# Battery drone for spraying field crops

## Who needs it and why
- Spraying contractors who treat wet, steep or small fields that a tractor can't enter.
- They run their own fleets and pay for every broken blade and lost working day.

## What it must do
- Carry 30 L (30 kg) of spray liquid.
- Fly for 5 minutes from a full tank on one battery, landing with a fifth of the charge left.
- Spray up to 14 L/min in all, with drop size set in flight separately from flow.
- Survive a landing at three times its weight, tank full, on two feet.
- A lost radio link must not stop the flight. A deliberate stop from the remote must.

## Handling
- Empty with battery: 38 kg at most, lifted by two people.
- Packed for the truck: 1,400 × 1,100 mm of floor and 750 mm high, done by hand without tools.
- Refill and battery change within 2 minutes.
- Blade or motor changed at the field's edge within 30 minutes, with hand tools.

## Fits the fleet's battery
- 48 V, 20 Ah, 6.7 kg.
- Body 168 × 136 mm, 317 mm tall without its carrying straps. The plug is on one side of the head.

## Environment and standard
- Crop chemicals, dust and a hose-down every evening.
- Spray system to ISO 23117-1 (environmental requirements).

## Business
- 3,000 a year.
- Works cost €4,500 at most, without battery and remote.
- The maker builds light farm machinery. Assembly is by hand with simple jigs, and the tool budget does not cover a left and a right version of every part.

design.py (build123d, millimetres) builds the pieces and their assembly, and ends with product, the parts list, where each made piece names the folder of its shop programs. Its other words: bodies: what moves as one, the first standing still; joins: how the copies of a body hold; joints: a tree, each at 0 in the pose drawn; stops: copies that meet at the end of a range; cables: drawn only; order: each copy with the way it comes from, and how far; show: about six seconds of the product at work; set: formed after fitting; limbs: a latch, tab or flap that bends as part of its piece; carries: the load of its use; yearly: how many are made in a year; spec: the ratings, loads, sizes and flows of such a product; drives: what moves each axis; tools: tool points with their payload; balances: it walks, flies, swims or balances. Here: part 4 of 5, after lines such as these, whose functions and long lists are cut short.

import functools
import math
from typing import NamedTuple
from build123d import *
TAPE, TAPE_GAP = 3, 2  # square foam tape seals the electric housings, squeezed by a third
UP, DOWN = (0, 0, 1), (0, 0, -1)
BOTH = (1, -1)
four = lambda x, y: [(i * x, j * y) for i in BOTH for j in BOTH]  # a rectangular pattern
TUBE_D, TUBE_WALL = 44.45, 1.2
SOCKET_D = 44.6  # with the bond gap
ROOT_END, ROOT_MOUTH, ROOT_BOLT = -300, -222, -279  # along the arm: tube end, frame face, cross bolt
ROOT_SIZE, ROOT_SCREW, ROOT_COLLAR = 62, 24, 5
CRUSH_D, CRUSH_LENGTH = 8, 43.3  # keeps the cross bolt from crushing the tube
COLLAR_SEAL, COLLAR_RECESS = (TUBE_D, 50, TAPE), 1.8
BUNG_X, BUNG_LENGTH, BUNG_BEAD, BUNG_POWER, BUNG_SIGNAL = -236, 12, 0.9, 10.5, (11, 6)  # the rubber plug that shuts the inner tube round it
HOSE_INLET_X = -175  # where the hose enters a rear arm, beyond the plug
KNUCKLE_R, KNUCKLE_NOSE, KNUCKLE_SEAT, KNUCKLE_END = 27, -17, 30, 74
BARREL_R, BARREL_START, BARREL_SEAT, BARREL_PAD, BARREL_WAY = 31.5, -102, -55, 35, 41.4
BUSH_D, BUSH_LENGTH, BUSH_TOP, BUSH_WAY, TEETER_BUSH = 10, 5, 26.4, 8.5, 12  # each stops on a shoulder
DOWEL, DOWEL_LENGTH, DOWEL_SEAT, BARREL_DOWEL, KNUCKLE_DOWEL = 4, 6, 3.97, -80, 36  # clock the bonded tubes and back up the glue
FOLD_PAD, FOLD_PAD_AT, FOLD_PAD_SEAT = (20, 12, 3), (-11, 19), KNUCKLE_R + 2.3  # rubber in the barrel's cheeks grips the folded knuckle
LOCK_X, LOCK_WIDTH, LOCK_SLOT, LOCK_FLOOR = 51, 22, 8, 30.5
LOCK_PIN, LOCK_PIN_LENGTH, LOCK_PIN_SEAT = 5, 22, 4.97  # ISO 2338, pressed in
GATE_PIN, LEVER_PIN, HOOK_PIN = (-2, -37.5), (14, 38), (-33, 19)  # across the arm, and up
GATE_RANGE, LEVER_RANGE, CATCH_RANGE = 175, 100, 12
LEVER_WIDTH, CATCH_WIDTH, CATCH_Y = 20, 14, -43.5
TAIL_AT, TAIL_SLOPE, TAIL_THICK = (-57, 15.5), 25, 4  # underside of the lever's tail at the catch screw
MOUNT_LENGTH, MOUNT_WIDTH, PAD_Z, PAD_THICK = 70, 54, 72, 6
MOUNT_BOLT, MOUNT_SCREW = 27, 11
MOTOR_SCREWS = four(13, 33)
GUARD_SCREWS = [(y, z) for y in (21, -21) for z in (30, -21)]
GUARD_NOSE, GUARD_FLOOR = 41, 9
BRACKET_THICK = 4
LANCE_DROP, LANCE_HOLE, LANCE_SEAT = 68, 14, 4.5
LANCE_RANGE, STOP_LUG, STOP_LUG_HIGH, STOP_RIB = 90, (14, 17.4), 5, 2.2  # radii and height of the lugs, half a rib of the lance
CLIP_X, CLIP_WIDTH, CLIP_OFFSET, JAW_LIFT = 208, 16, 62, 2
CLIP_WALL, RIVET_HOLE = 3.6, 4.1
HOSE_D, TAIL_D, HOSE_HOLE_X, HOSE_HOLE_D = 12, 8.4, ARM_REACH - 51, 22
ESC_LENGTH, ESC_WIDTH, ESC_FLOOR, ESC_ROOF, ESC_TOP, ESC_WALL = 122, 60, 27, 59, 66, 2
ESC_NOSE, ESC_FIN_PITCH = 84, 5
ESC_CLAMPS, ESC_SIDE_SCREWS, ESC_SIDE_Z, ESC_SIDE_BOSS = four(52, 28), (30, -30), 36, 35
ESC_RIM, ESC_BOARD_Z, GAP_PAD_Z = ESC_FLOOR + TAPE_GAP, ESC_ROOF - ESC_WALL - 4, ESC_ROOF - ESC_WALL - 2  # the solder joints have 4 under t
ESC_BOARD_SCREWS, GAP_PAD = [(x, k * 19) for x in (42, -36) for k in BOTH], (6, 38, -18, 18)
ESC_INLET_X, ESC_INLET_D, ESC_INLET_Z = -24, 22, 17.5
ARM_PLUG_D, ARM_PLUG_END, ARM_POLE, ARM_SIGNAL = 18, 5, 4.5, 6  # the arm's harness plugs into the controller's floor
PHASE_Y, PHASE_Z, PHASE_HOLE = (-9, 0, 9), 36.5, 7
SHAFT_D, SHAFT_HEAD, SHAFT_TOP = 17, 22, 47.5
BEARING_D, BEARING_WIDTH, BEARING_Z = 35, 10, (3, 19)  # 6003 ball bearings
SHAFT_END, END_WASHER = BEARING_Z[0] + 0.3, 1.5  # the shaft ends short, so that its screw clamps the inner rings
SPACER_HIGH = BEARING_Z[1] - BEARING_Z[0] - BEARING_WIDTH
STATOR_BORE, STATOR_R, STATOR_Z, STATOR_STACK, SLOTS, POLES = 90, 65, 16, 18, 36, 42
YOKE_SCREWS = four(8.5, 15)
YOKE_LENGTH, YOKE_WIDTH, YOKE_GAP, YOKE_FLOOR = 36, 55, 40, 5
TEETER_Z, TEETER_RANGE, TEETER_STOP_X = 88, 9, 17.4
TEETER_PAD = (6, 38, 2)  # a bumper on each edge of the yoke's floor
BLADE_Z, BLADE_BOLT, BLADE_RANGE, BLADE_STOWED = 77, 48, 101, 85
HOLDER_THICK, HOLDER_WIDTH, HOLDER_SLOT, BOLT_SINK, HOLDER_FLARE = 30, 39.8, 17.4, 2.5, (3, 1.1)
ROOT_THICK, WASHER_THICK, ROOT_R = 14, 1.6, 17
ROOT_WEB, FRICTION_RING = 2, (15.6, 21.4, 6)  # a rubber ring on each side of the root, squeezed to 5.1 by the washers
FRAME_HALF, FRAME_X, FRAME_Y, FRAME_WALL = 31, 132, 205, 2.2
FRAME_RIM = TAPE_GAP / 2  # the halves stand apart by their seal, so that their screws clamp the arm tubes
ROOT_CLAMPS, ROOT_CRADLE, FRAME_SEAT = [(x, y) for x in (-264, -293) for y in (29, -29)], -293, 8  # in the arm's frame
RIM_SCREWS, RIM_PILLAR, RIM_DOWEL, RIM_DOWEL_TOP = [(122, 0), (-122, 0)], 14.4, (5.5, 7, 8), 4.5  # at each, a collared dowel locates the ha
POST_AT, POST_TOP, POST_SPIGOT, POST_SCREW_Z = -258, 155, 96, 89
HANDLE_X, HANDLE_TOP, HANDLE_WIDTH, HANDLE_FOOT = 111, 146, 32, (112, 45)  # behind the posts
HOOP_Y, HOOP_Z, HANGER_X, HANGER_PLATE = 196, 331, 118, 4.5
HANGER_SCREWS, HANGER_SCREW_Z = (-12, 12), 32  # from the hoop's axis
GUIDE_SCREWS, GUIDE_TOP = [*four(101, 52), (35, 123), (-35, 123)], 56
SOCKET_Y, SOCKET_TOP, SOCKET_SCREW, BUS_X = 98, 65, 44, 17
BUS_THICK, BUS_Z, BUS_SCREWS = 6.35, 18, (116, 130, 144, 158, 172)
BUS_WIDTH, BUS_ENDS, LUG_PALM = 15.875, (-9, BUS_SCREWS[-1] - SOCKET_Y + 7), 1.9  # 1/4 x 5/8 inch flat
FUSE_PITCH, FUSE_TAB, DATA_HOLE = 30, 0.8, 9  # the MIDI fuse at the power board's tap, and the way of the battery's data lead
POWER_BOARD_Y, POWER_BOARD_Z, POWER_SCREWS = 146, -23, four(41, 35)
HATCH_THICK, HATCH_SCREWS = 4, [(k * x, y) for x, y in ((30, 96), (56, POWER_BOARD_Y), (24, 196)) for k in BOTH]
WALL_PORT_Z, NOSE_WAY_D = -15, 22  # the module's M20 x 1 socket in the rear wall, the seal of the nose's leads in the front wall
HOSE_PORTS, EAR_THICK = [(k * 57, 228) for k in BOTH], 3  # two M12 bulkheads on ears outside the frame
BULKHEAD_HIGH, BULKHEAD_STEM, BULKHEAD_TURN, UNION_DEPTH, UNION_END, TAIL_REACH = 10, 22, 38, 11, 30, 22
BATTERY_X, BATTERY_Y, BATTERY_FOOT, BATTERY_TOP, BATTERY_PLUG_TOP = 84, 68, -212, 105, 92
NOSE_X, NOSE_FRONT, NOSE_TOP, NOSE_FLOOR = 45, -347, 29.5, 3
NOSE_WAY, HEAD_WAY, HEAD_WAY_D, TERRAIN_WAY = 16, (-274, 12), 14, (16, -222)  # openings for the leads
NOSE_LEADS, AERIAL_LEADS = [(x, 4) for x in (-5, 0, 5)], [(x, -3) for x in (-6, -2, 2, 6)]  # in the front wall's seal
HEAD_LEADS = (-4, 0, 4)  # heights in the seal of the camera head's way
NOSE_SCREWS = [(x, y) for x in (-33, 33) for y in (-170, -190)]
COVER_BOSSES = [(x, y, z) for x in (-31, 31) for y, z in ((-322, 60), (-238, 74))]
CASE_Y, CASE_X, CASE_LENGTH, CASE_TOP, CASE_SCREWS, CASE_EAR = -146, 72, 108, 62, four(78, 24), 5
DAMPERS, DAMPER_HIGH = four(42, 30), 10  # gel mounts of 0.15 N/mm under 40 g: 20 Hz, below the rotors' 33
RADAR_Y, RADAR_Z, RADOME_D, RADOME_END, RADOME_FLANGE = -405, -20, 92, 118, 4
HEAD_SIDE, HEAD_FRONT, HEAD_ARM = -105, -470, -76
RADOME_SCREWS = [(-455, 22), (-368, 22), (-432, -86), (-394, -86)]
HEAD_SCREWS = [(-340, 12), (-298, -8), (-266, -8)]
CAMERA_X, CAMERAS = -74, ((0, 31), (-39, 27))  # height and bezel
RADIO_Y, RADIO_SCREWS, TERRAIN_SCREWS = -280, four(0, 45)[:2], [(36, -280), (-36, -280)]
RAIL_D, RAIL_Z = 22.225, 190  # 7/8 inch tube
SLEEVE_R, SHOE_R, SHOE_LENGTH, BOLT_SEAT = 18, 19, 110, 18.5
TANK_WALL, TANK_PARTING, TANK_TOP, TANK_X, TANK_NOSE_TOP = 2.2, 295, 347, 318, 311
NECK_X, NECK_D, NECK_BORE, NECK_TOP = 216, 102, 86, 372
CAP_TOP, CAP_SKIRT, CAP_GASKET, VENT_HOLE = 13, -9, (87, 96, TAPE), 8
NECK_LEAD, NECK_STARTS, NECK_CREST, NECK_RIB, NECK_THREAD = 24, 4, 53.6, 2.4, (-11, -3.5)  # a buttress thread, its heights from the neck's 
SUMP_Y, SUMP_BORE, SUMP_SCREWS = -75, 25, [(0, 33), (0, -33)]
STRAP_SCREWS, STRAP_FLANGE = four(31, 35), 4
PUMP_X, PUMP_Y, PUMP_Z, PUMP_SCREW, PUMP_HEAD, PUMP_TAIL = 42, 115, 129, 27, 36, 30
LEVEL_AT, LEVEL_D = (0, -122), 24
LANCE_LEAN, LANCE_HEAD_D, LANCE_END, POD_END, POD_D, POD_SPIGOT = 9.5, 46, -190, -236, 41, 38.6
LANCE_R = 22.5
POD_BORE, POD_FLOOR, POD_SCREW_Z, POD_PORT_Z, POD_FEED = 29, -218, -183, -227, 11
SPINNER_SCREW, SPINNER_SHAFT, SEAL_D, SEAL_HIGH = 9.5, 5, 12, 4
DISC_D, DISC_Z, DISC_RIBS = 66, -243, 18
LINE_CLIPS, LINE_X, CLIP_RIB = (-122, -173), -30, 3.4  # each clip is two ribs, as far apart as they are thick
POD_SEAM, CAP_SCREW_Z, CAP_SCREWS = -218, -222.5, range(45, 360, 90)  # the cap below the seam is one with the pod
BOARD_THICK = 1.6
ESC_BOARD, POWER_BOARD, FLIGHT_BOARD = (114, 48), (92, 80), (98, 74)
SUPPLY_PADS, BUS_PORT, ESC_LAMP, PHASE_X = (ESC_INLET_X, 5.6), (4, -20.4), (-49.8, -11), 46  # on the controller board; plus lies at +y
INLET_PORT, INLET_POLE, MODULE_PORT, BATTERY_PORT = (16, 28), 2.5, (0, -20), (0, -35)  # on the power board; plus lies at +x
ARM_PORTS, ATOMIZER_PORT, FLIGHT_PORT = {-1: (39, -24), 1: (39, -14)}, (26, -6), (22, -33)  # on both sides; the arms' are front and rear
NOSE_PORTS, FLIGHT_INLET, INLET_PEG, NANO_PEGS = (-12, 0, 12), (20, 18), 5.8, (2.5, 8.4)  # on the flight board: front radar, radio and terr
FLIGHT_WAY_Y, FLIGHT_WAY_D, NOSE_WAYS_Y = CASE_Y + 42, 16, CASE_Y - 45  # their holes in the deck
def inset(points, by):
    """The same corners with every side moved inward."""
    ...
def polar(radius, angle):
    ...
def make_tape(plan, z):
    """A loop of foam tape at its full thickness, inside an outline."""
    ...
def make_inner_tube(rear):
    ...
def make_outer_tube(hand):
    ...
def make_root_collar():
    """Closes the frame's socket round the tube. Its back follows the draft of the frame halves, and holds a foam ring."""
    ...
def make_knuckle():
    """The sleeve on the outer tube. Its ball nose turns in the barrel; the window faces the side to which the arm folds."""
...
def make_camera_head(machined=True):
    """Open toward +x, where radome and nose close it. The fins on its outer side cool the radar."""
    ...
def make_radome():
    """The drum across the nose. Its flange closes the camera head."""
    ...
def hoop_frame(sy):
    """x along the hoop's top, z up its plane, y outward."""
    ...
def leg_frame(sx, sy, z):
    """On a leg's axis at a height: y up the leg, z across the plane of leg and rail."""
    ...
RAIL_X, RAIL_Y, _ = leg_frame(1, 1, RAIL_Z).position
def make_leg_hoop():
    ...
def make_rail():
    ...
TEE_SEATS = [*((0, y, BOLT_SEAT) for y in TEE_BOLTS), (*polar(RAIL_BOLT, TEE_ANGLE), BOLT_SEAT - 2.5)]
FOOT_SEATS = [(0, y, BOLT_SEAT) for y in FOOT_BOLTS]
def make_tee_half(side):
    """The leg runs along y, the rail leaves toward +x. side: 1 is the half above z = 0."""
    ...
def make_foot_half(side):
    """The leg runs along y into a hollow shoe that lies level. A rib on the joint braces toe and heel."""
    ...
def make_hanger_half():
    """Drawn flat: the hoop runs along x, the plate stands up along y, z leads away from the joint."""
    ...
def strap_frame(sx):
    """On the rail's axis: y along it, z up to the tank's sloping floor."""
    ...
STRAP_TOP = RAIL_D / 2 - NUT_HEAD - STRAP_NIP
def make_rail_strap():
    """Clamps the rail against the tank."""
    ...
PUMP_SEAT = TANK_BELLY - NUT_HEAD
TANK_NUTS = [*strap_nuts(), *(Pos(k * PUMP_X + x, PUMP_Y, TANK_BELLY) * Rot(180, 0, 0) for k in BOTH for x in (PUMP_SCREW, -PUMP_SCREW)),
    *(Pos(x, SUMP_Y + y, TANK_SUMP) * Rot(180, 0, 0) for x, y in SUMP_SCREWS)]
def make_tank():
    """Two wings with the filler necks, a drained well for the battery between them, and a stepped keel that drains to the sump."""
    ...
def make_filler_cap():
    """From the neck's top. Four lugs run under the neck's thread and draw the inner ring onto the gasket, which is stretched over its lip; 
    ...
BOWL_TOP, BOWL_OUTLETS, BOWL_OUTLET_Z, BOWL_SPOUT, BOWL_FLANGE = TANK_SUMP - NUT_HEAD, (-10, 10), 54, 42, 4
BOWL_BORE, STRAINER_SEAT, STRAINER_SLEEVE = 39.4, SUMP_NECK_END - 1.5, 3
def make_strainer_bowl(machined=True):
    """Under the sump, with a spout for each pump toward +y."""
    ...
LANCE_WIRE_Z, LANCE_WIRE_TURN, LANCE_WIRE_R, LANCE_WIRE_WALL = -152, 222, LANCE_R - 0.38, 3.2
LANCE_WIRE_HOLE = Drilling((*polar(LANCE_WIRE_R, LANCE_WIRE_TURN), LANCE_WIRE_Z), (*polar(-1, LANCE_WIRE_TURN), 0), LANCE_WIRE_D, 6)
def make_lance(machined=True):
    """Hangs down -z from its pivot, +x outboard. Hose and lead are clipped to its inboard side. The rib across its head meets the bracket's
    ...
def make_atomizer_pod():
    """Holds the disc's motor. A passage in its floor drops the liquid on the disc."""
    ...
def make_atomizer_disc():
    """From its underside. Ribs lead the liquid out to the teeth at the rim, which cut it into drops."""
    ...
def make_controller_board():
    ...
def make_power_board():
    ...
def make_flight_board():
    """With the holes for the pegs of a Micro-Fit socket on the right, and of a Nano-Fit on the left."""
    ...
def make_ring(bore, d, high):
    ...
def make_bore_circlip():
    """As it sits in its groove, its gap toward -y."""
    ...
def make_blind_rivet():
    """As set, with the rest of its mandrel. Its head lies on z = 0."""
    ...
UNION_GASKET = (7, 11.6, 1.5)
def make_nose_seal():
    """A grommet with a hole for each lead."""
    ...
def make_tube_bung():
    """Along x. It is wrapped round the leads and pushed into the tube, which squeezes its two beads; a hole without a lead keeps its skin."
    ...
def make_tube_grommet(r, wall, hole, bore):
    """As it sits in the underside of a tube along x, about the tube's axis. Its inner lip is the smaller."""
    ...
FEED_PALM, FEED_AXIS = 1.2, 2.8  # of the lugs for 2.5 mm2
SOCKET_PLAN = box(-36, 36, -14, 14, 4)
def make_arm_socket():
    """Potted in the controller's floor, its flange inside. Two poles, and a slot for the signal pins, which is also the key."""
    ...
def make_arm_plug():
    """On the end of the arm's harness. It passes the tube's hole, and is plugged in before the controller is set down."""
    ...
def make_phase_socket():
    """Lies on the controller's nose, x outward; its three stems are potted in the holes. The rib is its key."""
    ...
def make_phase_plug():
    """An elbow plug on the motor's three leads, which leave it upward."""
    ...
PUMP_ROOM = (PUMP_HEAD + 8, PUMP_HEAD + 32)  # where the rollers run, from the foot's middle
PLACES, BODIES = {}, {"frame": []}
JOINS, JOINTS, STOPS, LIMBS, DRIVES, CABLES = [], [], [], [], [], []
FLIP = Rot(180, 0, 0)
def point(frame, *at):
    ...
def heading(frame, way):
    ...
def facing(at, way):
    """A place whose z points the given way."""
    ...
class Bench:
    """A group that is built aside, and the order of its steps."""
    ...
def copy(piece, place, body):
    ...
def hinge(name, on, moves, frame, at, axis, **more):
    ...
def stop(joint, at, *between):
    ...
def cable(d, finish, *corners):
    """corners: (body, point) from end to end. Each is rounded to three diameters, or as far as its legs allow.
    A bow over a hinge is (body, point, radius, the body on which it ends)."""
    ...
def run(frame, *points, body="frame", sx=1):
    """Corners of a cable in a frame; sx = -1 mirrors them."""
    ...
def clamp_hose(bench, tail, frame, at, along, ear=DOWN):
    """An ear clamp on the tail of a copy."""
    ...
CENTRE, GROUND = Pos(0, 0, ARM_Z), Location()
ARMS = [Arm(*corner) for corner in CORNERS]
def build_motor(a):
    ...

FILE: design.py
def build_controller(a):
    unit, board = Bench(a("controller"), a("arm")), a.esc * Pos(0, 0, ESC_BOARD_Z) * FLIP
    case = unit.fit("Controller case", a.esc)
    JOINS.append([unit.fit(["Phase socket", "Phase plug"], a.esc * PHASE_PORT, way=(1, 0, 0), travel=14)[0], case, "glue"])
    JOINS.append([unit.fit("Lamp lens", a.esc, travel=20), case, "glue"])
    unit.stick("Gap pad", case, a.esc * Pos(0, 0, GAP_PAD_Z), way=DOWN, travel=40)
    unit.fit("Controller board", board, travel=40)
    unit.screws("Button screw M3x6", *(board * Pos(x, y, BOARD_THICK) for x, y in ESC_BOARD_SCREWS))
    floor = Bench(a("controller's floor"), a("arm"))
    saddle = floor.fit("Controller saddle", a.esc)
    JOINS.append([floor.fit(["Arm socket", "Arm plug"], a.esc * Pos(ESC_INLET_X, 0), travel=45)[0], saddle, "glue"])
    floor.stick("Controller seal", saddle, a.esc, travel=20)
    unit.take(floor, heading(a.esc, DOWN), 30)
    unit.screws("Button screw M4x10", *(a.esc * facing((x, k * ESC_SIDE_BOSS, ESC_SIDE_Z), (0, k, 0)) for x in ESC_SIDE_SCREWS for k in BOTH))
    return unit


def fit_dowel(bench, a, x, socket):
    JOINS.append([bench.fit("Dowel", a.handed * facing((x, KNUCKLE_R - DOWEL_LENGTH, 0), (0, 1, 0)), travel=12), socket, "press"])


def build_outer_arm(a):
    arm, head, f = Bench(a("outer arm"), a("arm")), Bench(a("head"), a("arm")), a.frame
    tube, knuckle = arm.fit("Outer tube A" if a.hand > 0 else "Outer tube B", f), arm.fit("Knuckle", a.handed, way=(-1, 0, 0))
    fit_dowel(arm, a, KNUCKLE_DOWEL, knuckle)
    JOINS.extend([bush, knuckle, "press"] for bush in arm.fit("Hinge bush",
        *(f * facing((0, 0, k * (BUSH_TOP - BUSH_LENGTH)), (0, 0, k)) for k in BOTH), travel=12))
    arm.fit("Arm clip", f * Pos(CLIP_X, 0) * Rot(0, 0, 90 - 90 * a.front), way=(a.front, 0, 0), travel=290)
    JOINS.append([arm.fit("Blind rivet", f * Pos(CLIP_X, 0, -SOCKET_D / 2 - CLIP_WALL) * FLIP, travel=16), tube, "stake"])
    JOINS.append([arm.fit("Hose grommet", f * Pos(HOSE_HOLE_X, 0), way=DOWN, travel=12), tube, "snap"])
    unit = build_controller(a)
    arm.take(unit, heading(f, UP), 60)
    cap = arm.fit("Controller cap", a.esc, way=DOWN, travel=40)
    arm.screws("Tapping screw 4.2x19", *(a.esc * Pos(x, y, -5) * FLIP for x, y in ESC_CLAMPS))
    mount = head.fit("Motor mount", a.mount)
    head.take(build_motor(a), heading(a.motor, UP), 20)
    head.screws("Cap screw M6x16", *(a.motor * Pos(x, y, -PAD_THICK) * FLIP for x, y in MOTOR_SCREWS))
    arm.take(head, heading(f, (1, 0, 0)), 120)
    a.bracket_copy = arm.fit("Lance bracket", a.bracket, travel=70)
    arm.screws("Cap screw M6x65", *(a.bracket * Pos(k * MOUNT_BOLT, 0, BRACKET_THICK) for k in BOTH))
    arm.screws("Lock nut M6", *(a.bracket * Pos(k * MOUNT_BOLT, 0, -MOUNT_WIDTH) * FLIP for k in BOTH))
    arm.screws("Button screw M4x10", *(a.bracket * Pos(k * MOUNT_SCREW, 0, BRACKET_THICK) for k in BOTH))
    guard = a.mount * Pos(MOUNT_LENGTH / 2, 0)
    arm.fit("Tip guard", guard, way=(1, 0, 0), travel=50)
    arm.screws("Button screw M4x16", *(guard * facing((GUARD_FLOOR, y, z), (1, 0, 0)) for y, z in GUARD_SCREWS))
    JOINS.extend([[knuckle, tube, "glue"], [cap, tube, "clamp"], [mount, tube, "clamp"]])
    return arm, knuckle


def build_arm(a):
    """The inner tube with its barrel, the outer arm pinned into it, and the lock. The harness is drawn through as the tubes come together."""
    arm, f, lock = Bench(a("whole arm")), a.frame, a.lock
    a.tube = tube = arm.fit("Inner tube" if a.sy < 0 else "Rear inner tube", a.handed)
    JOINS.append([arm.fit("Tube bung", a.handed * Pos(BUNG_X, 0), way=(-1, 0, 0), travel=90), tube, "press"])
    barrel = arm.fit("Hinge barrel", a.handed, way=(1, 0, 0), travel=70)
    fit_dowel(arm, a, BARREL_DOWEL, barrel)
    JOINS.append([arm.fit("Crush sleeve", f * Pos(ROOT_BOLT, 0, -CRUSH_LENGTH / 2), travel=50), tube, "press"])
    sealed, mouth = Bench(a("collar with seal")), f * Pos(ROOT_MOUTH, 0)
    collar = sealed.fit("Root collar", mouth)
    a.collar = [collar, *sealed.stick("Collar seal", collar, mouth * facing(((COLLAR_RECESS + TAPE) / 2, 0, 0), (-1, 0, 0)))]
    arm.take(sealed, heading(f, (-1, 0, 0)), 120)
    if a.sy > 0:
        JOINS.append([arm.fit("Hose grommet", a.handed * Pos(HOSE_INLET_X, 0) * Rot(-90, 0, 0), way=DOWN, travel=12), tube, "snap"])
    pin = lambda at, body: arm.fit("Lock pin", f * facing((LOCK_X - LOCK_PIN_LENGTH / 2, a.hand * at[0], at[1]), (1, 0, 0)), travel=30, body=body)
    hook_pin = pin(HOOK_PIN, "frame")
    outer, knuckle = build_outer_arm(a)
    arm.take(outer, heading(f, (0, a.hand, 0)), 100)
    arm.fit("Hinge pin", f * Pos(0, 0, BARREL_PAD), travel=90)
    arm.screws("Flange nut M6", f * Pos(0, 0, -BARREL_PAD) * FLIP)
    for k in BOTH:  # 0.7 of squeeze on each pad holds the folded arm with about 8 N m; its weight asks 2 at a tilt of 10 degrees
        seat = a.handed * Pos(*FOLD_PAD_AT, k * (FOLD_PAD_SEAT + FOLD_PAD[1] / 2 * math.tan(math.radians(0.6)))) * Rot(90 + k * 90.6, 0, 0)
        JOINS.append([arm.thread_in("Fold pad", seat, (0, 0, 0.5), (0, -30 * k, 0)), barrel, "glue"])
    padded = Bench(a("gate with pad"), a("gate"))
    gate, pad = padded.fit("Lock gate", lock), padded.fit("Gate pad", lock, way=(0, -1, 0), travel=30)
    arm.take(padded, heading(lock, (0, 1, 0)), 60)
    gate_pin = pin(GATE_PIN, "frame")
    lever = arm.fit("Lock lever", lock, way=(0, *polar(1, HOOK_LINE + 90)), travel=50, body=a("lever"))
    lever_pin = pin(LEVER_PIN, a("gate"))
    catch = arm.fit("Safety catch", lock, way=(0, *polar(1, 180 + TAIL_SLOPE)), travel=40, body=a("lever"))
    tail = lock * facing((LOCK_X, *TAIL_AT), TAIL_UP)
    arm.screws("Button screw M3x12", tail * Pos(0, 0, TAIL_THICK), body=a("lever"))
    nut = tail * Pos(0, 0, -2.5) * FLIP
    arm.thread_in("Lock nut M3", nut, (0, 0, 6.5), tuple(Plane(nut.inverse() * lock).x_dir * 30), body=a("lever"))
    JOINS.extend([[barrel, tube, "glue"], [pad, gate, "glue"], [hook_pin, barrel, "press"], [gate_pin, barrel, "press"], [lever_pin, gate, "press"]])
    LIMBS.append({"name": a("catch"), "of": catch, "box": [[LOCK_X - 8, CATCH_Y - 9, -18], [LOCK_X + 8, CATCH_Y + 6, 7]],
        "at": point(lock, LOCK_X, CATCH_Y - 0.8, 7), "axis": heading(lock, (-1, 0, 0)), "range": [0, CATCH_RANGE]})
    opened = {a("catch"): CATCH_RANGE}
    hinge(a("lever"), a("gate"), a("lever"), lock, (LOCK_X, *LEVER_PIN), (-1, 0, 0), range=[0, LEVER_RANGE], after=opened, holds_by=[catch, barrel])
    opened = {**opened, a("lever"): LEVER_RANGE}
    hinge(a("gate"), "frame", a("gate"), lock, (LOCK_X, *GATE_PIN), (-1, 0, 0), range=[0, GATE_RANGE], after=opened, holds_by=[lever, hook_pin])
    opened = {**opened, a("gate"): GATE_RANGE, a("blade 1"): BLADE_STOWED * a.hand, a("blade 2"): -BLADE_STOWED * a.hand}
    hinge(a("fold"), "frame", a("arm"), f, (0, 0, 0), (0, 0, a.hand), range=[0, a.fold], after=opened, holds_by=[gate, knuckle])
    for joint, at, *between in (("fold", 0, knuckle, barrel), ("gate", 0, gate, knuckle), ("gate", GATE_RANGE, gate, barrel), ("lever", 0, lever, hook_pin),
        ("lever", LEVER_RANGE, lever, gate)):
        stop(a(joint), at, *between)
    if a.sy < 0:
        stop(a("fold"), a.fold, knuckle, barrel)
    return arm


def fit_propeller(bench, a):
    r, bar = a.rotor, Bench(a("propeller"), a("hub"))
    yoke = bench.fit("Hub yoke", r, travel=20, body=a("rotor"))
    bench.screws("Cap screw M5x16", *(r * Pos(x, y, YOKE_SEAT) for x, y in YOKE_SCREWS), body=a("rotor"))
    pads = bench.stick("Teeter pad", yoke, *(r * Pos(k * (TEETER_STOP_X - TEETER_PAD[0] / 2), 0, TEETER_STOP_Z) for k in BOTH), travel=50, body=a("rotor"))
    holder = bar.fit("Blade holder", r)
    JOINS.extend([bush, holder, "press"] for bush in bar.fit("Teeter bush",
        *(r * facing((0, k * (HOLDER_WIDTH / 2 - TEETER_BUSH), TEETER_Z), (0, k, 0)) for k in BOTH), travel=20))
    for n in (1, 2):
        root, name = r * Rot(0, 0, 180 * (n - 1)) * Pos(BLADE_BOLT, 0, BLADE_Z), a(f"blade {n}")
        wing = Bench(name + " with rings", name)
        blade = wing.fit("Blade CCW" if a.hand > 0 else "Blade CW", root)
        rings = wing.fit("Friction ring", *(side * Pos(0, 0, ROOT_WEB) for side in (root, root * FLIP)), travel=10)
        JOINS.extend([ring, blade, "press"] for ring in rings)
        washers = [wing.stick("Blade washer", ring, side * Pos(0, 0, HOLDER_SLOT / 2 - WASHER_THICK))[0] for ring, side in zip(rings, (root, root * FLIP))]
        bar.take(wing, heading(root, (1, 0, 0)), 50)
        bar.fit("Blade bolt", root * Pos(0, 0, BOLT_GRIP / 2), travel=50)
        bar.screws("Flange nut M6", root * Pos(0, 0, -BOLT_GRIP / 2) * FLIP)
        hinge(name, a("hub"), name, root, (0, 0, 0), UP, range=[-BLADE_RANGE, BLADE_RANGE], holds_by=[washers[0], holder])
        for k in BOTH:
            stop(name, k * BLADE_RANGE, blade, holder)
    bench.take(bar, heading(r, UP), 60)
    bench.fit("Teeter pin", r * facing((0, YOKE_WIDTH / 2, TEETER_Z), (0, 1, 0)), travel=75, body=a("rotor"))
    bench.screws("Flange nut M6", r * facing((0, -YOKE_WIDTH / 2, TEETER_Z), (0, -1, 0)), body=a("rotor"))
    hinge(a("teeter"), a("rotor"), a("hub"), r, (0, 0, TEETER_Z), (0, 1, 0), range=[-TEETER_RANGE, TEETER_RANGE], holds_by="load")
    for k, pad in zip(BOTH, pads):
        stop(a("teeter"), k * TEETER_RANGE, holder, pad)


def fit_lance(bench, a):
    lance, pod, f, side = Bench(a("lance"), a("lance")), Bench(a("pod"), a("lance")), a.lance, (0, a.front, 0)
    shell = lance.fit("Lance", f)
    nut = lance.fit("Insert M6", f * facing((0, a.front * MOUNT_WIDTH / 2, 0), side), travel=20)
    ring = lance.fit("Grommet 4", f * Plane((0, 0, LANCE_WIRE_Z), x_dir=UP, z_dir=LANCE_WIRE_HOLE.along).location, way=DOWN, travel=8)
    cup = pod.fit("Atomizer pod", f)
    seal = pod.fit("Lip seal", f * Pos(0, 0, POD_END), way=DOWN, travel=12)
    motor = [copy("Atomizer motor", f * Pos(0, 0, POD_FLOOR), a("lance")), copy("Atomizer shaft", f * Pos(0, 0, POD_FLOOR), a("disc"))]
    pod.step(motor, heading(f, UP), 80)
    seats = [f * Pos(0, k * SPINNER_SCREW, POD_END) * FLIP for k in BOTH]
    pod.fit("Sealing washer", *seats, travel=10)
    pod.screws("Button screw M3x25", *(seat * Pos(0, 0, 0.5) for seat in seats))
    pod.screws("Button screw M3x6", *(f * facing((*polar(POD_D / 2, turn), CAP_SCREW_Z), (*polar(1, turn), 0)) for turn in CAP_SCREWS))
    elbow = pod.fit("Hose elbow", f * Pos(-POD_D / 2, 0, POD_PORT_Z), way=(-1, 0, 0), travel=20)
    clamp_hose(pod, elbow, f, (LINE_X, 0, POD_PORT_Z + TAIL_REACH - 5), UP, (-1, 0, 0))
    pod.fit("Atomizer disc", f * Pos(0, 0, DISC_Z), way=DOWN, travel=20, body=a("disc"))
    pod.screws("Button screw M3x10", f * Pos(0, 0, DISC_Z - 2) * FLIP, body=a("disc"))
    lance.take(pod, heading(f, DOWN), 30)
    lance.screws("Button screw M3x6", *(f * facing((0, k * (LANCE_R - 0.07), POD_SCREW_Z), (0, k, 0)) for k in BOTH))
    bench.take(lance, heading(f, (0, -a.front, 0)), 80)
    knob = bench.fit("Wing knob", a.bracket * Pos(0, -LANCE_DROP, LANCE_SEAT), travel=30, body=a("lance"))
    JOINS.append([nut, shell, "press"])  # the knurled insert is melted in
    JOINS.extend([[ring, shell, "snap"], [seal, cup, "press"]])
    hinge(a("lance"), a("arm"), a("lance"), f, (0, 0, 0), (0, 1, 0), range=[0, LANCE_RANGE], holds_by=[knob, a.bracket_copy])
    hinge(a("atomizer"), a("lance"), a("disc"), f, (0, 0, POD_END), DOWN)
    DRIVES.append({"joint": a("atomizer"), "by": motor, "rated": 0.06, "peak": 0.1, "speed": 96000})  # 16000 rpm with up to 2 L/min, 4000 rpm with 8
    for at in (0, LANCE_RANGE):
        stop(a("lance"), at, shell, a.bracket_copy)
    stop(a("fold"), a.fold, knob, "Tank-1")


def bolt_through(bench, length, frame, seats):
    """M5 bolts from above the frame's plane, lock nuts below."""
    bench.screws(f"Button screw M5x{length}", *(frame * Pos(x, y, z) for x, y, z in seats))
    bench.screws("Lock nut M5", *(frame * Pos(x, y, -z) * FLIP for x, y, z in seats))


def build_legs(sy):
    legs = Bench("front legs" if sy < 0 else "rear legs")
    legs.fit("Leg hoop", hoop_frame(sy))
    for sx in BOTH:
        for name, z, seats in (("Tee half", RAIL_Z, TEE_SEATS[:2]), ("Foot half", SHOE_R, FOOT_SEATS)):
            f = leg_frame(sx, sy, z)
            legs.fit(name + " A", f, travel=40)
            legs.fit(name + " B", f, way=DOWN, travel=40)
            bolt_through(legs, 45, *outside_first(f, sx, seats))
        halves = [CENTRE * hanger_frame(sx, sy) * Plane((0, 0, 0), x_dir=(-k, 0, 0), z_dir=(0, k, 0)).location for k in BOTH]
        legs.fit("Hanger half", *halves, travel=40)
        bolt_through(legs, 45, halves[1], [(0, 0, BOLT_SEAT)])  # its round head faces the tank
    return legs


def outside_first(frame, sx, seats):
    """The same seats, seen from the aircraft's outer side."""
    return (frame, seats) if heading(frame, UP)[0] * sx > 0 else (frame * FLIP, [(x, -y, z) for x, y, z in seats])


def pump_frame(sx):
    return Pos(sx * PUMP_X, PUMP_Y, PUMP_Z)


def build_spray_module():
    module = Bench("spray module")
    tank = module.fit("Tank", GROUND)
    JOINS.extend([nut, tank, "crimp"] for nut in module.fit("Rivet nut", *TANK_NUTS, travel=25))
    for k, name in ((1, "right cap"), (-1, "left cap")):
        lid, f = Bench(name + " with gasket", name), Pos(k * NECK_X, 0, NECK_TOP)
        cap = lid.fit("Filler cap", f)
        JOINS.append([gasket := lid.fit("Cap gasket", f * Pos(0, 0, TAPE_GAP + 0.2) * FLIP, travel=20), cap, "press"])
        JOINS.append([lid.fit("Vent valve", f * Pos(0, 0, CAP_TOP), travel=20), cap, "snap"])
        module.take(lid, list(UP), 20, lead=NECK_LEAD, at=point(f, 0, 0, 0))
        JOINTS.append({"name": name, "type": "screw", "on": "frame", "moves": name, "at": point(f, 0, 0, 0), "axis": list(UP), "pitch": NECK_LEAD, "range": [0, 180],
            "comes_out": True, "holds_by": [gasket, tank]})
    JOINS.append([module.fit("Level sensor", Pos(*LEVEL_AT, TANK_TOP), travel=45), tank, "snap"])
    sump = Bench("sump")
    bowl = sump.fit("Strainer bowl", Pos(0, SUMP_Y))
    JOINS.append([sump.fit("Sump strainer", Pos(0, SUMP_Y, STRAINER_SEAT), travel=14), bowl, "press"])
    module.take(sump, list(DOWN), 20)
    module.screws("Button screw M5x16", *(Pos(x, SUMP_Y + y, BOWL_TOP - BOWL_FLANGE) * FLIP for x, y in SUMP_SCREWS))
    for sx, name in ((-1, "left pump"), (1, "right pump")):
        f = pump_frame(sx)
        pump = [copy("Pump", f, "frame"), copy("Pump rotor", f, name)]
        module.step(pump, list(DOWN), 140)
        module.screws("Button screw M5x16", *(f * Pos(k * PUMP_SCREW, 0, PUMP_SEAT - PUMP_Z - 4) * FLIP for k in BOTH))
        clamp_hose(module, bowl, GROUND, (sx * BOWL_OUTLETS[1], SUMP_Y + BOWL_SPOUT - 6, BOWL_OUTLET_Z), (0, 1, 0))
        clamp_hose(module, pump[0], f, (0, PUMP_HEAD - 10, -PUMP_TAIL), (0, -1, 0))
        clamp_hose(module, pump[0], f, (0, PUMP_ROOM[1] + 10, PUMP_TAIL), (0, 1, 0))
        hinge(name, "frame", name, f, (0, PUMP_ROOM[0], 0), (0, 1, 0))
        DRIVES.append({"joint": name, "by": pump, "rated": 1.5, "peak": 2, "speed": 4800})  # 800 rpm, 10 mL a turn
        module.fit("Rail", Pos(sx * RAIL_X, 0, RAIL_Z) * Rot(0, 0, 90 - 90 * sx), way=DOWN, travel=180)
        module.fit("Rail strap", strap_frame(sx), way=DOWN, travel=180)
        module.screws("Button screw M5x16", *(strap_frame(sx) * Pos(x, y, STRAP_TOP - STRAP_FLANGE) * FLIP for x, y in STRAP_SCREWS))
    for sy in BOTH:
        module.take(build_legs(sy), [0, sy, 0], 120)
        for sx in BOTH:
            bolt_through(module, 40, *outside_first(leg_frame(sx, sy, RAIL_Z), sx, TEE_SEATS[2:]))
    return module


POWER_AT, FLIGHT_AT = CENTRE * Pos(0, POWER_BOARD_Y, POWER_BOARD_Z), CENTRE * Pos(0, CASE_Y, FRAME_HALF + DAMPER_HIGH)


def lug_frame(pole, a):
    """On the bus bar of a pole (1 plus, -1 minus), pointing to an arm's side."""
    return CENTRE * Pos(pole * BUS_X, BUS_SCREWS[(0 if a.sy < 0 else 2) + (a.sx < 0)], BUS_Z) * Rot(0, 0, 90 - 90 * a.sx) * FLIP

FUSE_AT = CENTRE * Pos(BUS_X, BUS_SCREWS[-1], BUS_Z) * FLIP
FEED_LUGS = {1: FUSE_AT * Pos(FUSE_PITCH, 0, FUSE_TAB) * Rot(0, 0, -100), -1: CENTRE * Pos(-BUS_X, BUS_SCREWS[-1], BUS_Z) * Rot(0, 0, 180) * FLIP}
MODULE_AT = CENTRE * wall_port(1) * FLIP


def bulkhead_frame(sx):
    return CENTRE * Pos(*HOSE_PORTS[sx < 0], -FRAME_RIM) * Rot(0, 0, 90 - sx * BULKHEAD_TURN)


def union_frame(sx):
    """The gasket is squeezed by a fifth."""
    return CENTRE * Pos(*HOSE_PORTS[sx < 0], UNION_DEPTH - 0.8 * UNION_GASKET[2] - FRAME_RIM - BULKHEAD_STEM)


def build_deck():
    c, deck, socket = CENTRE, Bench("upper frame"), CENTRE * Pos(0, SOCKET_Y)
    upper = deck.fit("Upper frame", c)
    for name, ways in (("Grommet 5", FLIGHT_WAYS), ("Grommet 3", NOSE_WAYS)):
        JOINS.extend([ring, upper, "snap"] for ring in deck.fit(name, *(c * Pos(x, y, FRAME_HALF) for x, y in ways), travel=10))
    JOINS.extend([pin, upper, "press"] for pin in deck.fit("Hollow dowel", *(c * Pos(x, y, RIM_DOWEL_TOP) * FLIP for x, y in RIM_SCREWS), travel=12))
    deck.stick("Socket seal", upper, socket)
    deck.stick("Avionics seal", upper, c * Pos(0, CASE_Y))
    deck.fit("Battery socket", socket, travel=40)
    deck.screws("Button screw M4x12", *(socket * Pos(k * SOCKET_SCREW, 0, FRAME_HALF + 4) for k in BOTH))
    carrier = deck.fit("Bus carrier", socket, way=DOWN, travel=40)
    JOINS.append([deck.fit("Insert M5", socket * Pos(*FUSE_POST, BUS_Z) * FLIP, travel=20), carrier, "press"])  # the knurled insert is melted in
    deck.fit("Bus bar", *(socket * Pos(k * BUS_X, 0, BUS_Z) for k in BOTH), way=DOWN, travel=40)
    deck.screws("Lock nut M6", *(socket * Pos(k * BUS_X, 0, BUS_Z) * FLIP for k in BOTH))
    deck.fit("Tap fuse", FUSE_AT, travel=30)
    deck.fit("Feed lug", *FEED_LUGS.values(), travel=30)
    deck.screws("Button screw M5x6", FUSE_AT * Pos(0, 0, FUSE_TAB), FEED_LUGS[-1] * Pos(0, 0, FEED_PALM))
    deck.screws("Button screw M5x8", FEED_LUGS[1] * Pos(0, 0, FEED_PALM))
    return deck, upper


def fit_hatch(bench):
    """The arms' lugs are screwed on through the opening; the board takes its plugs, and closes it."""
    c, hatch, lugs = CENTRE, Bench("hatch with power board"), [lug_frame(pole, a) for pole in BOTH for a in ARMS]
    bench.fit("Cable lug", *lugs, travel=60)
    bench.screws("Button screw M5x8", *(lug * Pos(0, 0, LUG_PALM) for lug in lugs), reach=60)
    hatch.stick("Hatch seal", hatch.fit("Service hatch", c), c)
    hatch.fit("Power board", POWER_AT, travel=20)
    hatch.screws("Tapping screw 2.9x9.5", *(POWER_AT * Pos(x, y, BOARD_THICK) for x, y in POWER_SCREWS))
    bench.take(hatch, list(DOWN), 60)
    bench.screws("Button screw M4x12", *(c * Pos(x, y, -FRAME_HALF - HATCH_THICK) * FLIP for x, y in HATCH_SCREWS))


def build_airframe(bench):
    c = CENTRE
    lower = bench.fit("Lower frame", c)
    bench.fit("Module socket", MODULE_AT, way=DOWN, travel=30)
    bench.thread_in("Panel nut", MODULE_AT * Pos(0, 0, FRAME_WALL), (0, 0, 30), (0, -40, 0))
    JOINS.append([bench.fit("Nose seal", c * wall_port(-1), travel=10), lower, "snap"])
    for sx in BOTH:
        f = bulkhead_frame(sx)
        clamp_hose(bench, bench.fit("Bulkhead elbow", f, travel=40), f, (TAIL_REACH - 5, 0, BULKHEAD_HIGH), (1, 0, 0), UP)
        bench.screws("Bulkhead nut", f * Pos(0, 0, -EAR_THICK) * FLIP, reach=30)
    for name in ("End seal", "Side seal"):
        bench.stick(name, lower, c, c * Rot(0, 0, 180))
    bench.stick("Well seal", lower, c)
    for a in ARMS:
        arm = build_arm(a)
        bench.steps += [{"group": arm.name, "steps": arm.steps}, {"put": ["@" + arm.name], "path": [heading(a.frame, (2, 0, 0)), [0, 0, 130]]}]
    deck, upper = build_deck()
    bench.take(deck, list(UP), 60, aside={name: heading(a.frame, (2, 0, 0)) for a in ARMS for name in a.collar})
    bench.screws("Cap screw M5x60", *(a.frame * Pos(ROOT_BOLT, 0, -FRAME_HALF) * FLIP for a in ARMS))
    bench.screws("Cap screw M5x20", *(c * Pos(x, y, -FRAME_SEAT) * FLIP for x, y in FRAME_SCREWS))
    for a in ARMS:
        for y, z in four(ROOT_SCREW, ROOT_SCREW):
            bench.thread_in("Button screw M4x10", a.frame * Plane((ROOT_MOUTH + 3, y, z), x_dir=(0, 0, 1), z_dir=(1, 0, 0)).location, (0, 0, 30), (8 * z, 0, 0))
    fit_hatch(bench)
    guide = bench.fit("Battery guide", c, travel=190)
    bench.screws("Button screw M4x10", *(c * Pos(x, y, FRAME_HALF + 3) for x, y in GUIDE_SCREWS))
    bench.fit("Damper", *(FLIGHT_AT * Pos(x, y, -DAMPER_HIGH) for x, y in DAMPERS), travel=20)
    bench.fit("Flight board", FLIGHT_AT, travel=130)
    bench.screws("Lock nut M4", *(FLIGHT_AT * Pos(x, y, BOARD_THICK) for x, y in DAMPERS))
    bench.fit("Avionics case", c * Pos(0, CASE_Y), travel=140)
    bench.screws("Button screw M4x12", *(c * Pos(x, CASE_Y + y, FRAME_HALF + CASE_EAR) for x, y in CASE_SCREWS))
    for sx in BOTH:
        halves = [c * Plane((sx * HANDLE_X, 0, 0), x_dir=(0, k, 0), z_dir=(k, 0, 0)).location for k in BOTH]
        for half in halves:
            bench.thread_in("Handle half", half, (0, 0, 4), (0, 130, 0))
        for (x, y, seat), length in zip(HANDLE_SCREWS, (19, 16)):
            bench.screws(f"Tapping screw 4.2x{length}", *(half * Pos(x, y, seat + 4) for half in halves))
    for x, y in POSTS:
        f = c * Pos(x, y) * Rot(0, 0, 0 if y < 0 else 180)
        JOINS.append([bench.fit("RTK antenna" if y < 0 else "Radio antenna", f * Pos(0, 0, POST_SPIGOT), travel=70), upper, "glue"])
        bench.fit("Antenna post", f, travel=140)
        bench.screws("Tapping screw 2.9x6.5", f * facing((0, -POST_R, POST_SCREW_Z), (0, -1, 0)))
    return guide


def fit_nose(bench):
    c, hood = CENTRE, Bench("cover")
    tray = bench.fit("Nose tray", c, way=(0, -1, 0), travel=90)
    JOINS.append([bench.fit("Head seal", c * Plane((-NOSE_X, *HEAD_WAY), x_dir=UP, z_dir=(-1, 0, 0)).location, travel=10), tray, "snap"])
    JOINS.append([bench.fit("Grommet 3", c * Pos(*TERRAIN_WAY, NOSE_UNDER) * FLIP, travel=10), tray, "snap"])
    bench.screws("Button screw M5x12", *(c * Pos(x, y, NOSE_UNDER) * FLIP for x, y in NOSE_SCREWS))
    bench.fit("Radio", c * Pos(0, RADIO_Y, NOSE_UNDER + 8), travel=80)
    bench.screws("Button screw M4x10", *(c * Pos(x, RADIO_Y + y, NOSE_UNDER + 11) for x, y in RADIO_SCREWS))
    cover = hood.fit("Red cover", c)
    JOINS.append([hood.fit("Grille", c * GRILLE_FRAME, way=(0, -1, 0), travel=45), cover, "glue"])
    bench.take(hood, list(UP), 140)
    bench.screws("Tapping screw 3.5x13", *(c * Pos(x, y, z - 3) * FLIP for x, y, z in COVER_BOSSES), reach=120)
    bench.fit("Terrain radar", c * Pos(0, TERRAIN_SCREWS[0][1], NOSE_UNDER), way=DOWN, travel=40)
    bench.screws("Button screw M4x10", *(c * Pos(x, y, NOSE_UNDER - 3) * FLIP for x, y in TERRAIN_SCREWS))


def couple_module(bench):
    """Two unions and a plug behind the frame, within a hand's reach."""
    for sx in BOTH:
        union, f = Bench("left union" if sx < 0 else "right union"), union_frame(sx)
        nut = union.fit("Hose union", f)
        union.fit("Union gasket", f * Pos(0, 0, -UNION_DEPTH), travel=14)
        clamp_hose(union, nut, f, (0, 0, 6 - UNION_END), DOWN, (0, 1, 0))
        bench.take(union, list(DOWN), 12)
    bench.fit("Module plug", MODULE_AT, way=DOWN, travel=30)


def fit_radar(bench):
    """Neutral silicone seals the camera bezels, the radome's flange, and the head's rim and screw bosses on the nose. The head comes down on it from the side."""
    c, head, right = CENTRE, Bench("radar head"), (1, 0, 0)
    head.fit("Camera head", c)
    for name, (z, _) in zip(("Flight camera", "Mapping camera"), CAMERAS):
        f = c * CAMERA_FRAME * Plane((0, 0, z), x_dir=(1, 0, 0), z_dir=(0, -1, 0)).location
        head.fit([name, name + " lens"], f, travel=40)
        head.thread_in("Panel nut", f * Pos(0, 0, -HEAD_WALL) * FLIP, (0, 0, 26), (50, 0, 0))
    head.fit("Front radar", c * Pos(RADAR_SEAT, RADAR_SCREWS[0][0], RADAR_Z), way=right, travel=60)
    head.screws("Button screw M4x10", *(c * facing((RADAR_SEAT + 3, y, z), right) for y, z in RADAR_SCREWS))
    head.fit("Radome", c, way=right, travel=170)
    head.screws("Button screw M4x12", *(c * facing((RADOME_FLANGE - NOSE_X, y, z), right) for y, z in RADOME_SCREWS))
    bench.steps += [{"group": head.name, "steps": head.steps}, {"put": ["@" + head.name], "path": [[-3, 0, 0], [0, -160, 0]]}]
    bench.screws("Cap screw M5x12", *(c * facing((-NOSE_X - 5, y, z), (-1, 0, 0)) for y, z in HEAD_SCREWS), reach=75)


def fit_battery(bench, guide):
    c, lift = CENTRE, FRAME_HALF + 70 - BATTERY_FOOT
    pack = bench.fit(["Battery", "Battery head"], c, travel=lift + 60, body="battery")
    JOINS.append([*pack, "glue"])  # the pack's maker screws its head on from inside
    LIMBS.append({"name": "battery latch", "of": guide, "box": [[-15, LATCH_Y - 5, LATCH_ROOT], [15, LATCH_Y + 6, BATTERY_PLUG_TOP + 15]],
        "at": point(c, 0, LATCH_Y + 1.4, LATCH_ROOT), "axis": [-1, 0, 0], "range": [0, 4]})
    JOINTS.append({"name": "battery", "type": "slide", "on": "frame", "moves": "battery", "at": point(c, 0, 0, 0), "axis": list(UP), "range": [0, lift],
        "comes_out": True, "after": {"battery latch": 4}, "holds_by": "hand"})  # a hand carries it in and out; at home the latch holds it
    stop("battery", 0, pack[1], "Battery socket-1")


# ======== Leads and hoses


RED_LEAD, BLACK_LEAD = "red rubber", "black rubber"
LUG_Z, UNDER_LUGS, PASSAGE_X, PASSAGE_END = BUS_Z - 4.2, 4.5, 108, 95  # in the frame: two heights of the heavy leads, and the way past the battery
BOW_REACH, BOW_ARC = 62, 37  # from the pin: where the bow leaves its lane, and where its crest begins


def lane(a, y, z, *places):
    """Corners along an arm's tube, y toward the side to which it folds."""
    return [corner for x in places for corner in run(a.frame, (x, a.hand * y, z), body=a("arm") if x > 0 else "frame")]


def bow(a, y, z, crest, height):
    """Through the hinge: a lead lies on the outer side of the bend in both tubes, and bows round the pin. Folded, it makes one wide arc."""
    return [*lane(a, y, z, -BOW_REACH), (*lane(a, crest, height, 0)[0], BOW_ARC * BOW_REACH / (crest - y), a("arm")), *lane(a, y, z, BOW_REACH)]


def through_bung(a, y, z):
    return lane(a, y, z, BUNG_X - 8, BUNG_X + BUNG_LENGTH + 8)


def port(x, y, *heights):
    """Corners above a place on the power board."""
    return [(x, POWER_BOARD_Y + y, z) for z in heights]


def past_battery(z):
    return [(PASSAGE_X, PASSAGE_END - 8, z), (PASSAGE_X, -PASSAGE_END, z), (64, -PASSAGE_END, z)]


def wire_arm(a):
    esc, top, inlet = functools.partial(run, a.esc, body=a("arm")), ESC_BOARD_Z - BOARD_THICK, ESC_INLET_X
    root, low = -335 if a.sy < 0 else -305, -13.5
    for pole in BOTH:
        y, v, k, colour = lug_frame(pole, a).position.Y, -pole * ARM_POLE, pole * a.sx, RED_LEAD if pole > 0 else BLACK_LEAD
        z, start = (LUG_Z, [(BUS_X + 11, y, LUG_Z)]) if k > 0 else (UNDER_LUGS, [(11 - BUS_X, y, LUG_Z), (8.5, y, LUG_Z), (19.5, y, UNDER_LUGS)])
        way = [(60, y, z), *past_battery(z)] if a.sy < 0 else [(45, y, z)]
        tube = lane(a, 9 * k, 10 * k, root, ROOT_BOLT + 8) + through_bung(a, 0, k * BUNG_POWER) + lane(a, 0, k * BUNG_POWER, -150) + bow(a, -9, k * 10.5, 13.7, k * 10.2)
        cable(6, colour, *run(CENTRE, *start, *way, sx=a.sx), *tube, *esc((-170, v * 1.3, k * 12), (-110, v * 1.3, low), (-70, v * 1.3, low), (inlet, v, low), (inlet, v, ARM_PLUG_END)))
        cable(5, colour, *esc((inlet, v, ESC_FLOOR + 1.5), (inlet, -pole * SUPPLY_PADS[1], top)))
    way = [(ARM_PORTS[-1][0], 100, -3), *past_battery(-5)] if a.sy < 0 else []
    over_hinge = bow(a, -9, 0, 12, 0) if a.sy < 0 else bow(a, -1, 9, 19, 9)
    tube = lane(a, 16.5, 7, root + 3, ROOT_BOLT) + through_bung(a, *BUNG_SIGNAL) + over_hinge + lane(a, 12.5, 7, 120, 195)
    cable(3.5, BLACK_LEAD, *run(CENTRE, *port(*ARM_PORTS[a.sy], -15, -3), *way, sx=a.sx), *tube, *esc((-62, 0, -6), (inlet - ARM_SIGNAL, 0, -6), (inlet - ARM_SIGNAL, 0, ARM_PLUG_END)))
    x, y = BUS_PORT
    cable(2, BLACK_LEAD, *esc((inlet + ARM_SIGNAL, 0, ESC_FLOOR + 1.5), (inlet + ARM_SIGNAL, 0, 35), (x, -y, 35), (x, -y, top - 4)))
    for y in PHASE_Y:
        cable(5, BLACK_LEAD, *esc((PHASE_X, y, top), (PHASE_X, y, PHASE_Z), (ESC_NOSE - 5.5, y, PHASE_Z)))
        cable(5, BLACK_LEAD, *esc((ESC_NOSE + 8, y, PHASE_Z + 8), (ESC_NOSE + 8, y, PHASE_Z + 18)),
            *run(a.motor, (-56.5, y * 1.09, -2), (-56.5, y * 1.09, STATOR_Z - 3.5), body=a("arm")))


def wire_lance(a):
    arm, lance = functools.partial(run, a.frame, body=a("arm")), functools.partial(run, a.lance, body=a("lance"))
    tail = run(bulkhead_frame(a.sx), (TAIL_REACH - 10, 0, BULKHEAD_HIGH), (62, 0, BULKHEAD_HIGH))
    tube = lane(a, -50, 0, HOSE_INLET_X - 19) + lane(a, -4, 0, HOSE_INLET_X + 11.5) + bow(a, -13, 0, 19, 0) + lane(a, -14.4, 0, 190, 280)
    down = arm((330, 2.5, 12), (HOSE_HOLE_X - 9, 2.5, 12), (HOSE_HOLE_X + 1, 2.5, -26))  # from here to the lance's first clip it hangs free
    cable(HOSE_D, BLACK_LEAD, *tail, *tube, *down, *lance((LINE_X, 0, LINE_CLIPS[0] + 8), (LINE_X, 0, POD_PORT_Z + 12)))
    y, z = BUNG_SIGNAL
    tube = lane(a, 12, -7, -305, ROOT_BOLT) + through_bung(a, y, -z) + bow(a, -1, -9, 19, -9) + lane(a, 14.5, -7, 110, 275)
    down = arm((320, -6.5, -8), (HOSE_HOLE_X - 3, -6.5, -6), (HOSE_HOLE_X + 2, -6.5, -26))
    inlet = [(*polar(46, LANCE_WIRE_TURN), LANCE_WIRE_Z), (0, 0, LANCE_WIRE_Z), (0, 0, POD_FLOOR + 38)]
    cable(4, BLACK_LEAD, *run(CENTRE, *port(*ATOMIZER_PORT, -15, -3), sx=a.sx), *tube, *down, *lance((LINE_X, -11, LINE_CLIPS[0] + 14), (LINE_X, -11, -128), *inlet))


def wire_nose():
    edge, z, (y, high), rear = CASE_Y - FLIGHT_BOARD[1] / 2, FRAME_HALF + DAMPER_HIGH + BOARD_THICK + 2, HEAD_WAY, RADIO_Y + 38
    into_head = lambda up: [(-15, -240, 19 + up), (-26, y + 6, 19 + up), (-36, y, high + up), (-62, y, high + up), (-62, -300, 8 + up), (-62, -330, up - 4)]
    level = WALL_PORT_Z + NOSE_LEADS[0][1]
    ends = [
        [(-5, -219, level), (-9, -222, 19 + HEAD_LEADS[0]), *into_head(HEAD_LEADS[0]), (-62, RADAR_Y + 33, RADAR_Z + 8)],
        [(0, rear, level)],
        [(5, -211, level), (*TERRAIN_WAY, level), (*TERRAIN_WAY, NOSE_UNDER - 12), (TERRAIN_WAY[0], TERRAIN_SCREWS[0][1] + 26, NOSE_UNDER - 12)],
    ]
    for x, (u, _), end in zip(NOSE_PORTS, NOSE_LEADS, ends):
        cable(3, BLACK_LEAD, *run(CENTRE, (x, edge + 2, z), (x, NOSE_WAYS_Y, z), (x, NOSE_WAYS_Y, 20), (u, NOSE_WAYS_Y, level), *end))
    for up, x, behind, (height, _) in zip(HEAD_LEADS[:0:-1], (-17, -13), ([(-68, -352, 3), (-96, -378, 3), (-96, -428, 3)], [(-68, -352, -1), (-96, -378, -1), (-96, -428, -36)]), CAMERAS):
        cable(3, BLACK_LEAD, *run(CENTRE, (x, rear, -3), (x, -222, -3), (x, -222, 19 + up), *into_head(up), *behind, (CAMERA_X, -432, height), (CAMERA_X, HEAD_FRONT + 26, height)))
    for a in ARMS:
        post = run(a.frame, (POST_AT, 0, POST_SPIGOT - 5), *((x, a.sy * a.hand * y, 25.5) for x, y in ((POST_AT - 4, 4), (ROOT_BOLT, 24), (ROOT_BOLT, 38))))
        x, low = AERIAL_LEADS[-1 if a.sy < 0 else -2]
        way = [(56, -176, 10), (22, -172, WALL_PORT_Z + low)] if a.sy < 0 else [(112.5, 105, 20), (112.5, -104, 20), (30, -122, 20), (x, -160, WALL_PORT_Z + low)]
        cable(2, BLACK_LEAD, *post, *run(CENTRE, *way, (x, -184, WALL_PORT_Z + low), (x, rear, WALL_PORT_Z + low), sx=a.sx))


def wire_frame():
    x, y = INLET_PORT
    for pole, loop in ((1, [(42.3, 199.5, 13), (24, 199.5, 8)]), (-1, [(-50, BUS_SCREWS[-1], 15), (-50, 198, 10), (-8, 198, 6)])):
        start = run(FEED_LUGS[pole], (11, 0, FEED_AXIS))
        cable(4, RED_LEAD if pole > 0 else BLACK_LEAD, *start, *run(CENTRE, *loop, *port(x + pole * INLET_POLE, y, 4, -12)))
    cable(6, BLACK_LEAD, *run(MODULE_AT, (0, 0, 13), (0, 0, 22)), *run(CENTRE, (0, 160, 0), *port(*MODULE_PORT, 1, -18)))
    cable(3, BLACK_LEAD, *run(CENTRE, (0, SOCKET_Y, FRAME_HALF), (0, SOCKET_Y, 6), *port(*BATTERY_PORT, -8, -17)))
    (x, y), z = FLIGHT_INLET, FRAME_HALF + DAMPER_HIGH + BOARD_THICK + 4
    for sx in BOTH:
        cable(4, BLACK_LEAD, *run(CENTRE, *port(*FLIGHT_PORT, -19, -3), (44, 88, -14), *past_battery(-14), (x, FLIGHT_WAY_Y, -14), (x, FLIGHT_WAY_Y, z + 7),
            (x, CASE_Y + y + 3, z), sx=sx))


def wire_spray_module():
    rear = 235
    for sx, (x, y) in zip(BOTH, HOSE_PORTS):
        sag = [(12, -14, BOWL_OUTLET_Z), (32, 30, 40), (36, 95, PUMP_Z - PUMP_TAIL)] if sx > 0 else [(10, 0, BOWL_OUTLET_Z), (22, 45, 80),
            (PUMP_X, 100, PUMP_Z - PUMP_TAIL)]
        cable(HOSE_D, BLACK_LEAD, *run(GROUND, (BOWL_OUTLETS[1], SUMP_Y + BOWL_SPOUT - 12, BOWL_OUTLET_Z), *sag,
            (PUMP_X, PUMP_Y + PUMP_HEAD - 4, PUMP_Z - PUMP_TAIL), sx=sx))
        z, outlet = union_frame(sx).position.Z - UNION_END, PUMP_Z + PUMP_TAIL
        cable(HOSE_D, BLACK_LEAD, *run(GROUND, (PUMP_X, PUMP_Y + PUMP_ROOM[1] + 4, outlet), (PUMP_X, rear, outlet), (50, rear + 22, 265), (abs(x), y, z - 25),
            (abs(x), y, z + 12), sx=sx))
        cable(5, BLACK_LEAD, *run(MODULE_AT, (2.6, 27, -17), (2.6, 38, -17), sx=-sx), *run(GROUND, (9, rear - 6, 320), (9, rear - 6, 154), (9, PUMP_Y + 10, 154),
            (PUMP_X - 14, PUMP_Y, 154), sx=sx))
        cable(2, "white plastic", *run(GROUND, (NECK_X + 59, 0, NECK_TOP), (341, 0, NECK_TOP - 2), (335, 0, TANK_TOP - 10),
            (TANK_X - 1, 0, TANK_TOP - 14), sx=sx))  # the cap's tether
    z = TANK_TOP + 3
    cable(3, BLACK_LEAD, *run(GROUND, (16, LEVEL_AT[1], z + 1), (PASSAGE_X, -100, z), (PASSAGE_X, 120, z), (0, 160, z)), *run(MODULE_AT, (0, 42, -11), (0, 27, -11)))


def build_drone():
    bench = Bench("drone")
    guide = build_airframe(bench)
    fit_nose(bench)
    bench.take(build_spray_module(), list(DOWN), 120)
    bench.screws("Button screw M6x16", *(CENTRE * hanger_frame(*c) * facing((x, HANGER_PLATE, HANGER_SCREW_Z), (0, 1, 0)) for c in CORNERS
        for x in HANGER_SCREWS))
    couple_module(bench)
    fit_radar(bench)
    for a in ARMS:
        if a.sy > 0:
            fit_lance(bench, a)
        fit_propeller(bench, a)
    fit_battery(bench, guide)
    for a in ARMS:
        wire_arm(a)
        if a.sy > 0:
            wire_lance(a)
    wire_frame()
    wire_nose()
    wire_spray_module()
    return bench.steps


ORDER = build_drone()


def copies(name, piece):
    return [place * piece for place in PLACES[name]]


if __name__ == "__main__":
    assembly = Compound(children=[
        *copies("Lower frame", make_lower_frame()),  # Lower frame
        *copies("Upper frame", make_upper_frame()),  # Upper frame
        *copies("Root collar", make_root_collar()),  # Root collar
        *copies("Inner tube", make_inner_tube(False)),  # Inner tube
        *copies("Rear inner tube", make_inner_tube(True)),  # Rear inner tube
        *copies("Outer tube A", make_outer_tube(1)),  # Outer tube A
        *copies("Outer tube B", make_outer_tube(-1)),  # Outer tube B
        *copies("Hinge barrel", make_hinge_barrel()),  # Hinge barrel
        *copies("Knuckle", make_knuckle()),  # Knuckle
        *copies("Lock gate", make_lock_gate()),  # Lock gate
        *copies("Lock lever", make_lock_lever()),  # Lock lever
        *copies("Safety catch", make_safety_catch()),  # Safety catch
        *copies("Motor mount", make_motor_mount()),  # Motor mount
        *copies("Tip guard", make_tip_guard()),  # Tip guard
        *copies("Lance bracket", make_lance_bracket()),  # Lance bracket
        *copies("Arm clip", make_arm_clip()),  # Arm clip
        *copies("Controller saddle", make_esc_saddle()),  # Controller saddle
        *copies("Controller cap", make_esc_cap()),  # Controller cap
        *copies("Controller case", make_esc_case()),  # Controller case
        *copies("Lamp lens", make_esc_lens()),  # Lamp lens
        *copies("Controller board", make_controller_board()),  # Controller board
        *copies("Motor base", make_motor_base()),  # Motor base
        *copies("Motor bell", make_motor_bell()),  # Motor bell
        *copies("Motor cover", make_motor_cover()),  # Motor cover
        *copies("Motor shaft", make_motor_shaft()),  # Motor shaft
        *copies("Hub yoke", make_hub_yoke()),  # Hub yoke
        *copies("Blade holder", make_blade_holder()),  # Blade holder
        *copies("Blade CCW", make_blade(1)),  # Blade CCW
        *copies("Blade CW", make_blade(-1)),  # Blade CW
        *copies("Antenna post", make_antenna_post()),  # Antenna post
        *copies("Handle half", make_handle_half()),  # Handle half
        *copies("Battery guide", make_battery_guide()),  # Battery guide
        *copies("Service hatch", make_service_hatch()),  # Service hatch
        *copies("Bus carrier", make_bus_carrier()),  # Bus carrier
        *copies("Bus bar", make_bus_bar()),  # Bus bar
        *copies("Power board", make_power_board()),  # Power board
        *copies("Flight board", make_flight_board()),  # Flight board
        *copies("Avionics case", make_avionics_case()),  # Avionics case
        *copies("Nose tray", make_nose_tray()),  # Nose tray
        *copies("Red cover", make_red_cover()),  # Red cover
        *copies("Grille", make_grille()),  # Grille
        *copies("Camera head", make_camera_head()),  # Camera head
        *copies("Radome", make_radome()),  # Radome
        *copies("Leg hoop", make_leg_hoop()),  # Leg hoop
        *copies("Rail", make_rail()),  # Rail
        *copies("Tee half A", make_tee_half(1)),  # Tee half A
        *copies("Tee half B", make_tee_half(-1)),  # Tee half B
        *copies("Foot half A", make_foot_half(1)),  # Foot half A
        *copies("Foot half B", make_foot_half(-1)),  # Foot half B
        *copies("Hanger half", make_hanger_half()),  # Hanger half
        *copies("Rail strap", make_rail_strap()),  # Rail strap
        *copies("Tank", make_tank()),  # Tank
        *copies("Filler cap", make_filler_cap()),  # Filler cap
        *copies("Strainer bowl", make_strainer_bowl()),  # Strainer bowl
        *copies("Lance", make_lance()),  # Lance
        *copies("Atomizer pod", make_atomizer_pod()),  # Atomizer pod
        *copies("Atomizer disc", make_atomizer_disc()),  # Atomizer disc
        *copies("Stator", make_stator()),  # Stator
        *copies("Magnet ring", make_magnet_ring()),  # Magnet ring
        *copies("Bearing outer ring", make_ring(23, BEARING_D, BEARING_WIDTH)),  # Bearing outer ring
        *copies("Bearing inner ring", make_ring(SHAFT_D, 22.8, BEARING_WIDTH)),  # Bearing inner ring
        *copies("Inner spacer", make_ring(SHAFT_D + 0.2, 21, SPACER_HIGH)),  # Inner spacer
        *copies("Outer spacer", make_ring(31, BEARING_D - 0.2, SPACER_HIGH)),  # Outer spacer
        *copies("End washer", make_ring(6.4, 20, END_WASHER)),  # End washer

        *copies("Bore circlip", make_bore_circlip()),  # Bore circlip
        *copies("Friction ring", make_ring(*FRICTION_RING)),  # Friction ring
        *copies("Gate pad", make_gate_pad()),  # Gate pad
        *copies("Fold pad", make_pad(FOLD_PAD)),  # Fold pad
        *copies("Teeter pad", make_pad(TEETER_PAD)),  # Teeter pad
        *copies("End seal", make_rim_seal(Axis.Y)),  # End seal
        *copies("Side seal", make_rim_seal(Axis.X)),  # Side seal
        *copies("Well seal", make_well_seal()),  # Well seal
        *copies("Hatch seal", make_tape(HATCH_SEAL, -FRAME_HALF - TAPE_GAP)),  # Hatch seal
        *copies("Avionics seal", make_tape(inset(CASE_PLAN, -0.6), FRAME_HALF)),  # Avionics seal
        *copies("Socket seal", make_tape(SOCKET_PLAN, FRAME_HALF)),  # Socket seal
        *copies("Controller seal", make_esc_seal()),  # Controller seal
        *copies("Collar seal", make_ring(*COLLAR_SEAL)),  # Collar seal
        *copies("Cap gasket", make_ring(*CAP_GASKET)),  # Cap gasket
        *copies("Tube bung", make_tube_bung()),  # Tube bung
        *copies("Nose seal", make_nose_seal()),  # Nose seal
        *copies("Blind rivet", make_blind_rivet()),  # Blind rivet
        *copies("Phase socket", make_phase_socket()),  # Phase socket
        *copies("Phase plug", make_phase_plug()),  # Phase plug
        *copies("Arm socket", make_arm_socket()),  # Arm socket
        *copies("Arm plug", make_arm_plug()),  # Arm plug
        *copies("Hose grommet", make_tube_grommet(TUBE_D / 2, TUBE_WALL, HOSE_HOLE_D, HOSE_HOLE_D - 3)),  # Hose grommet
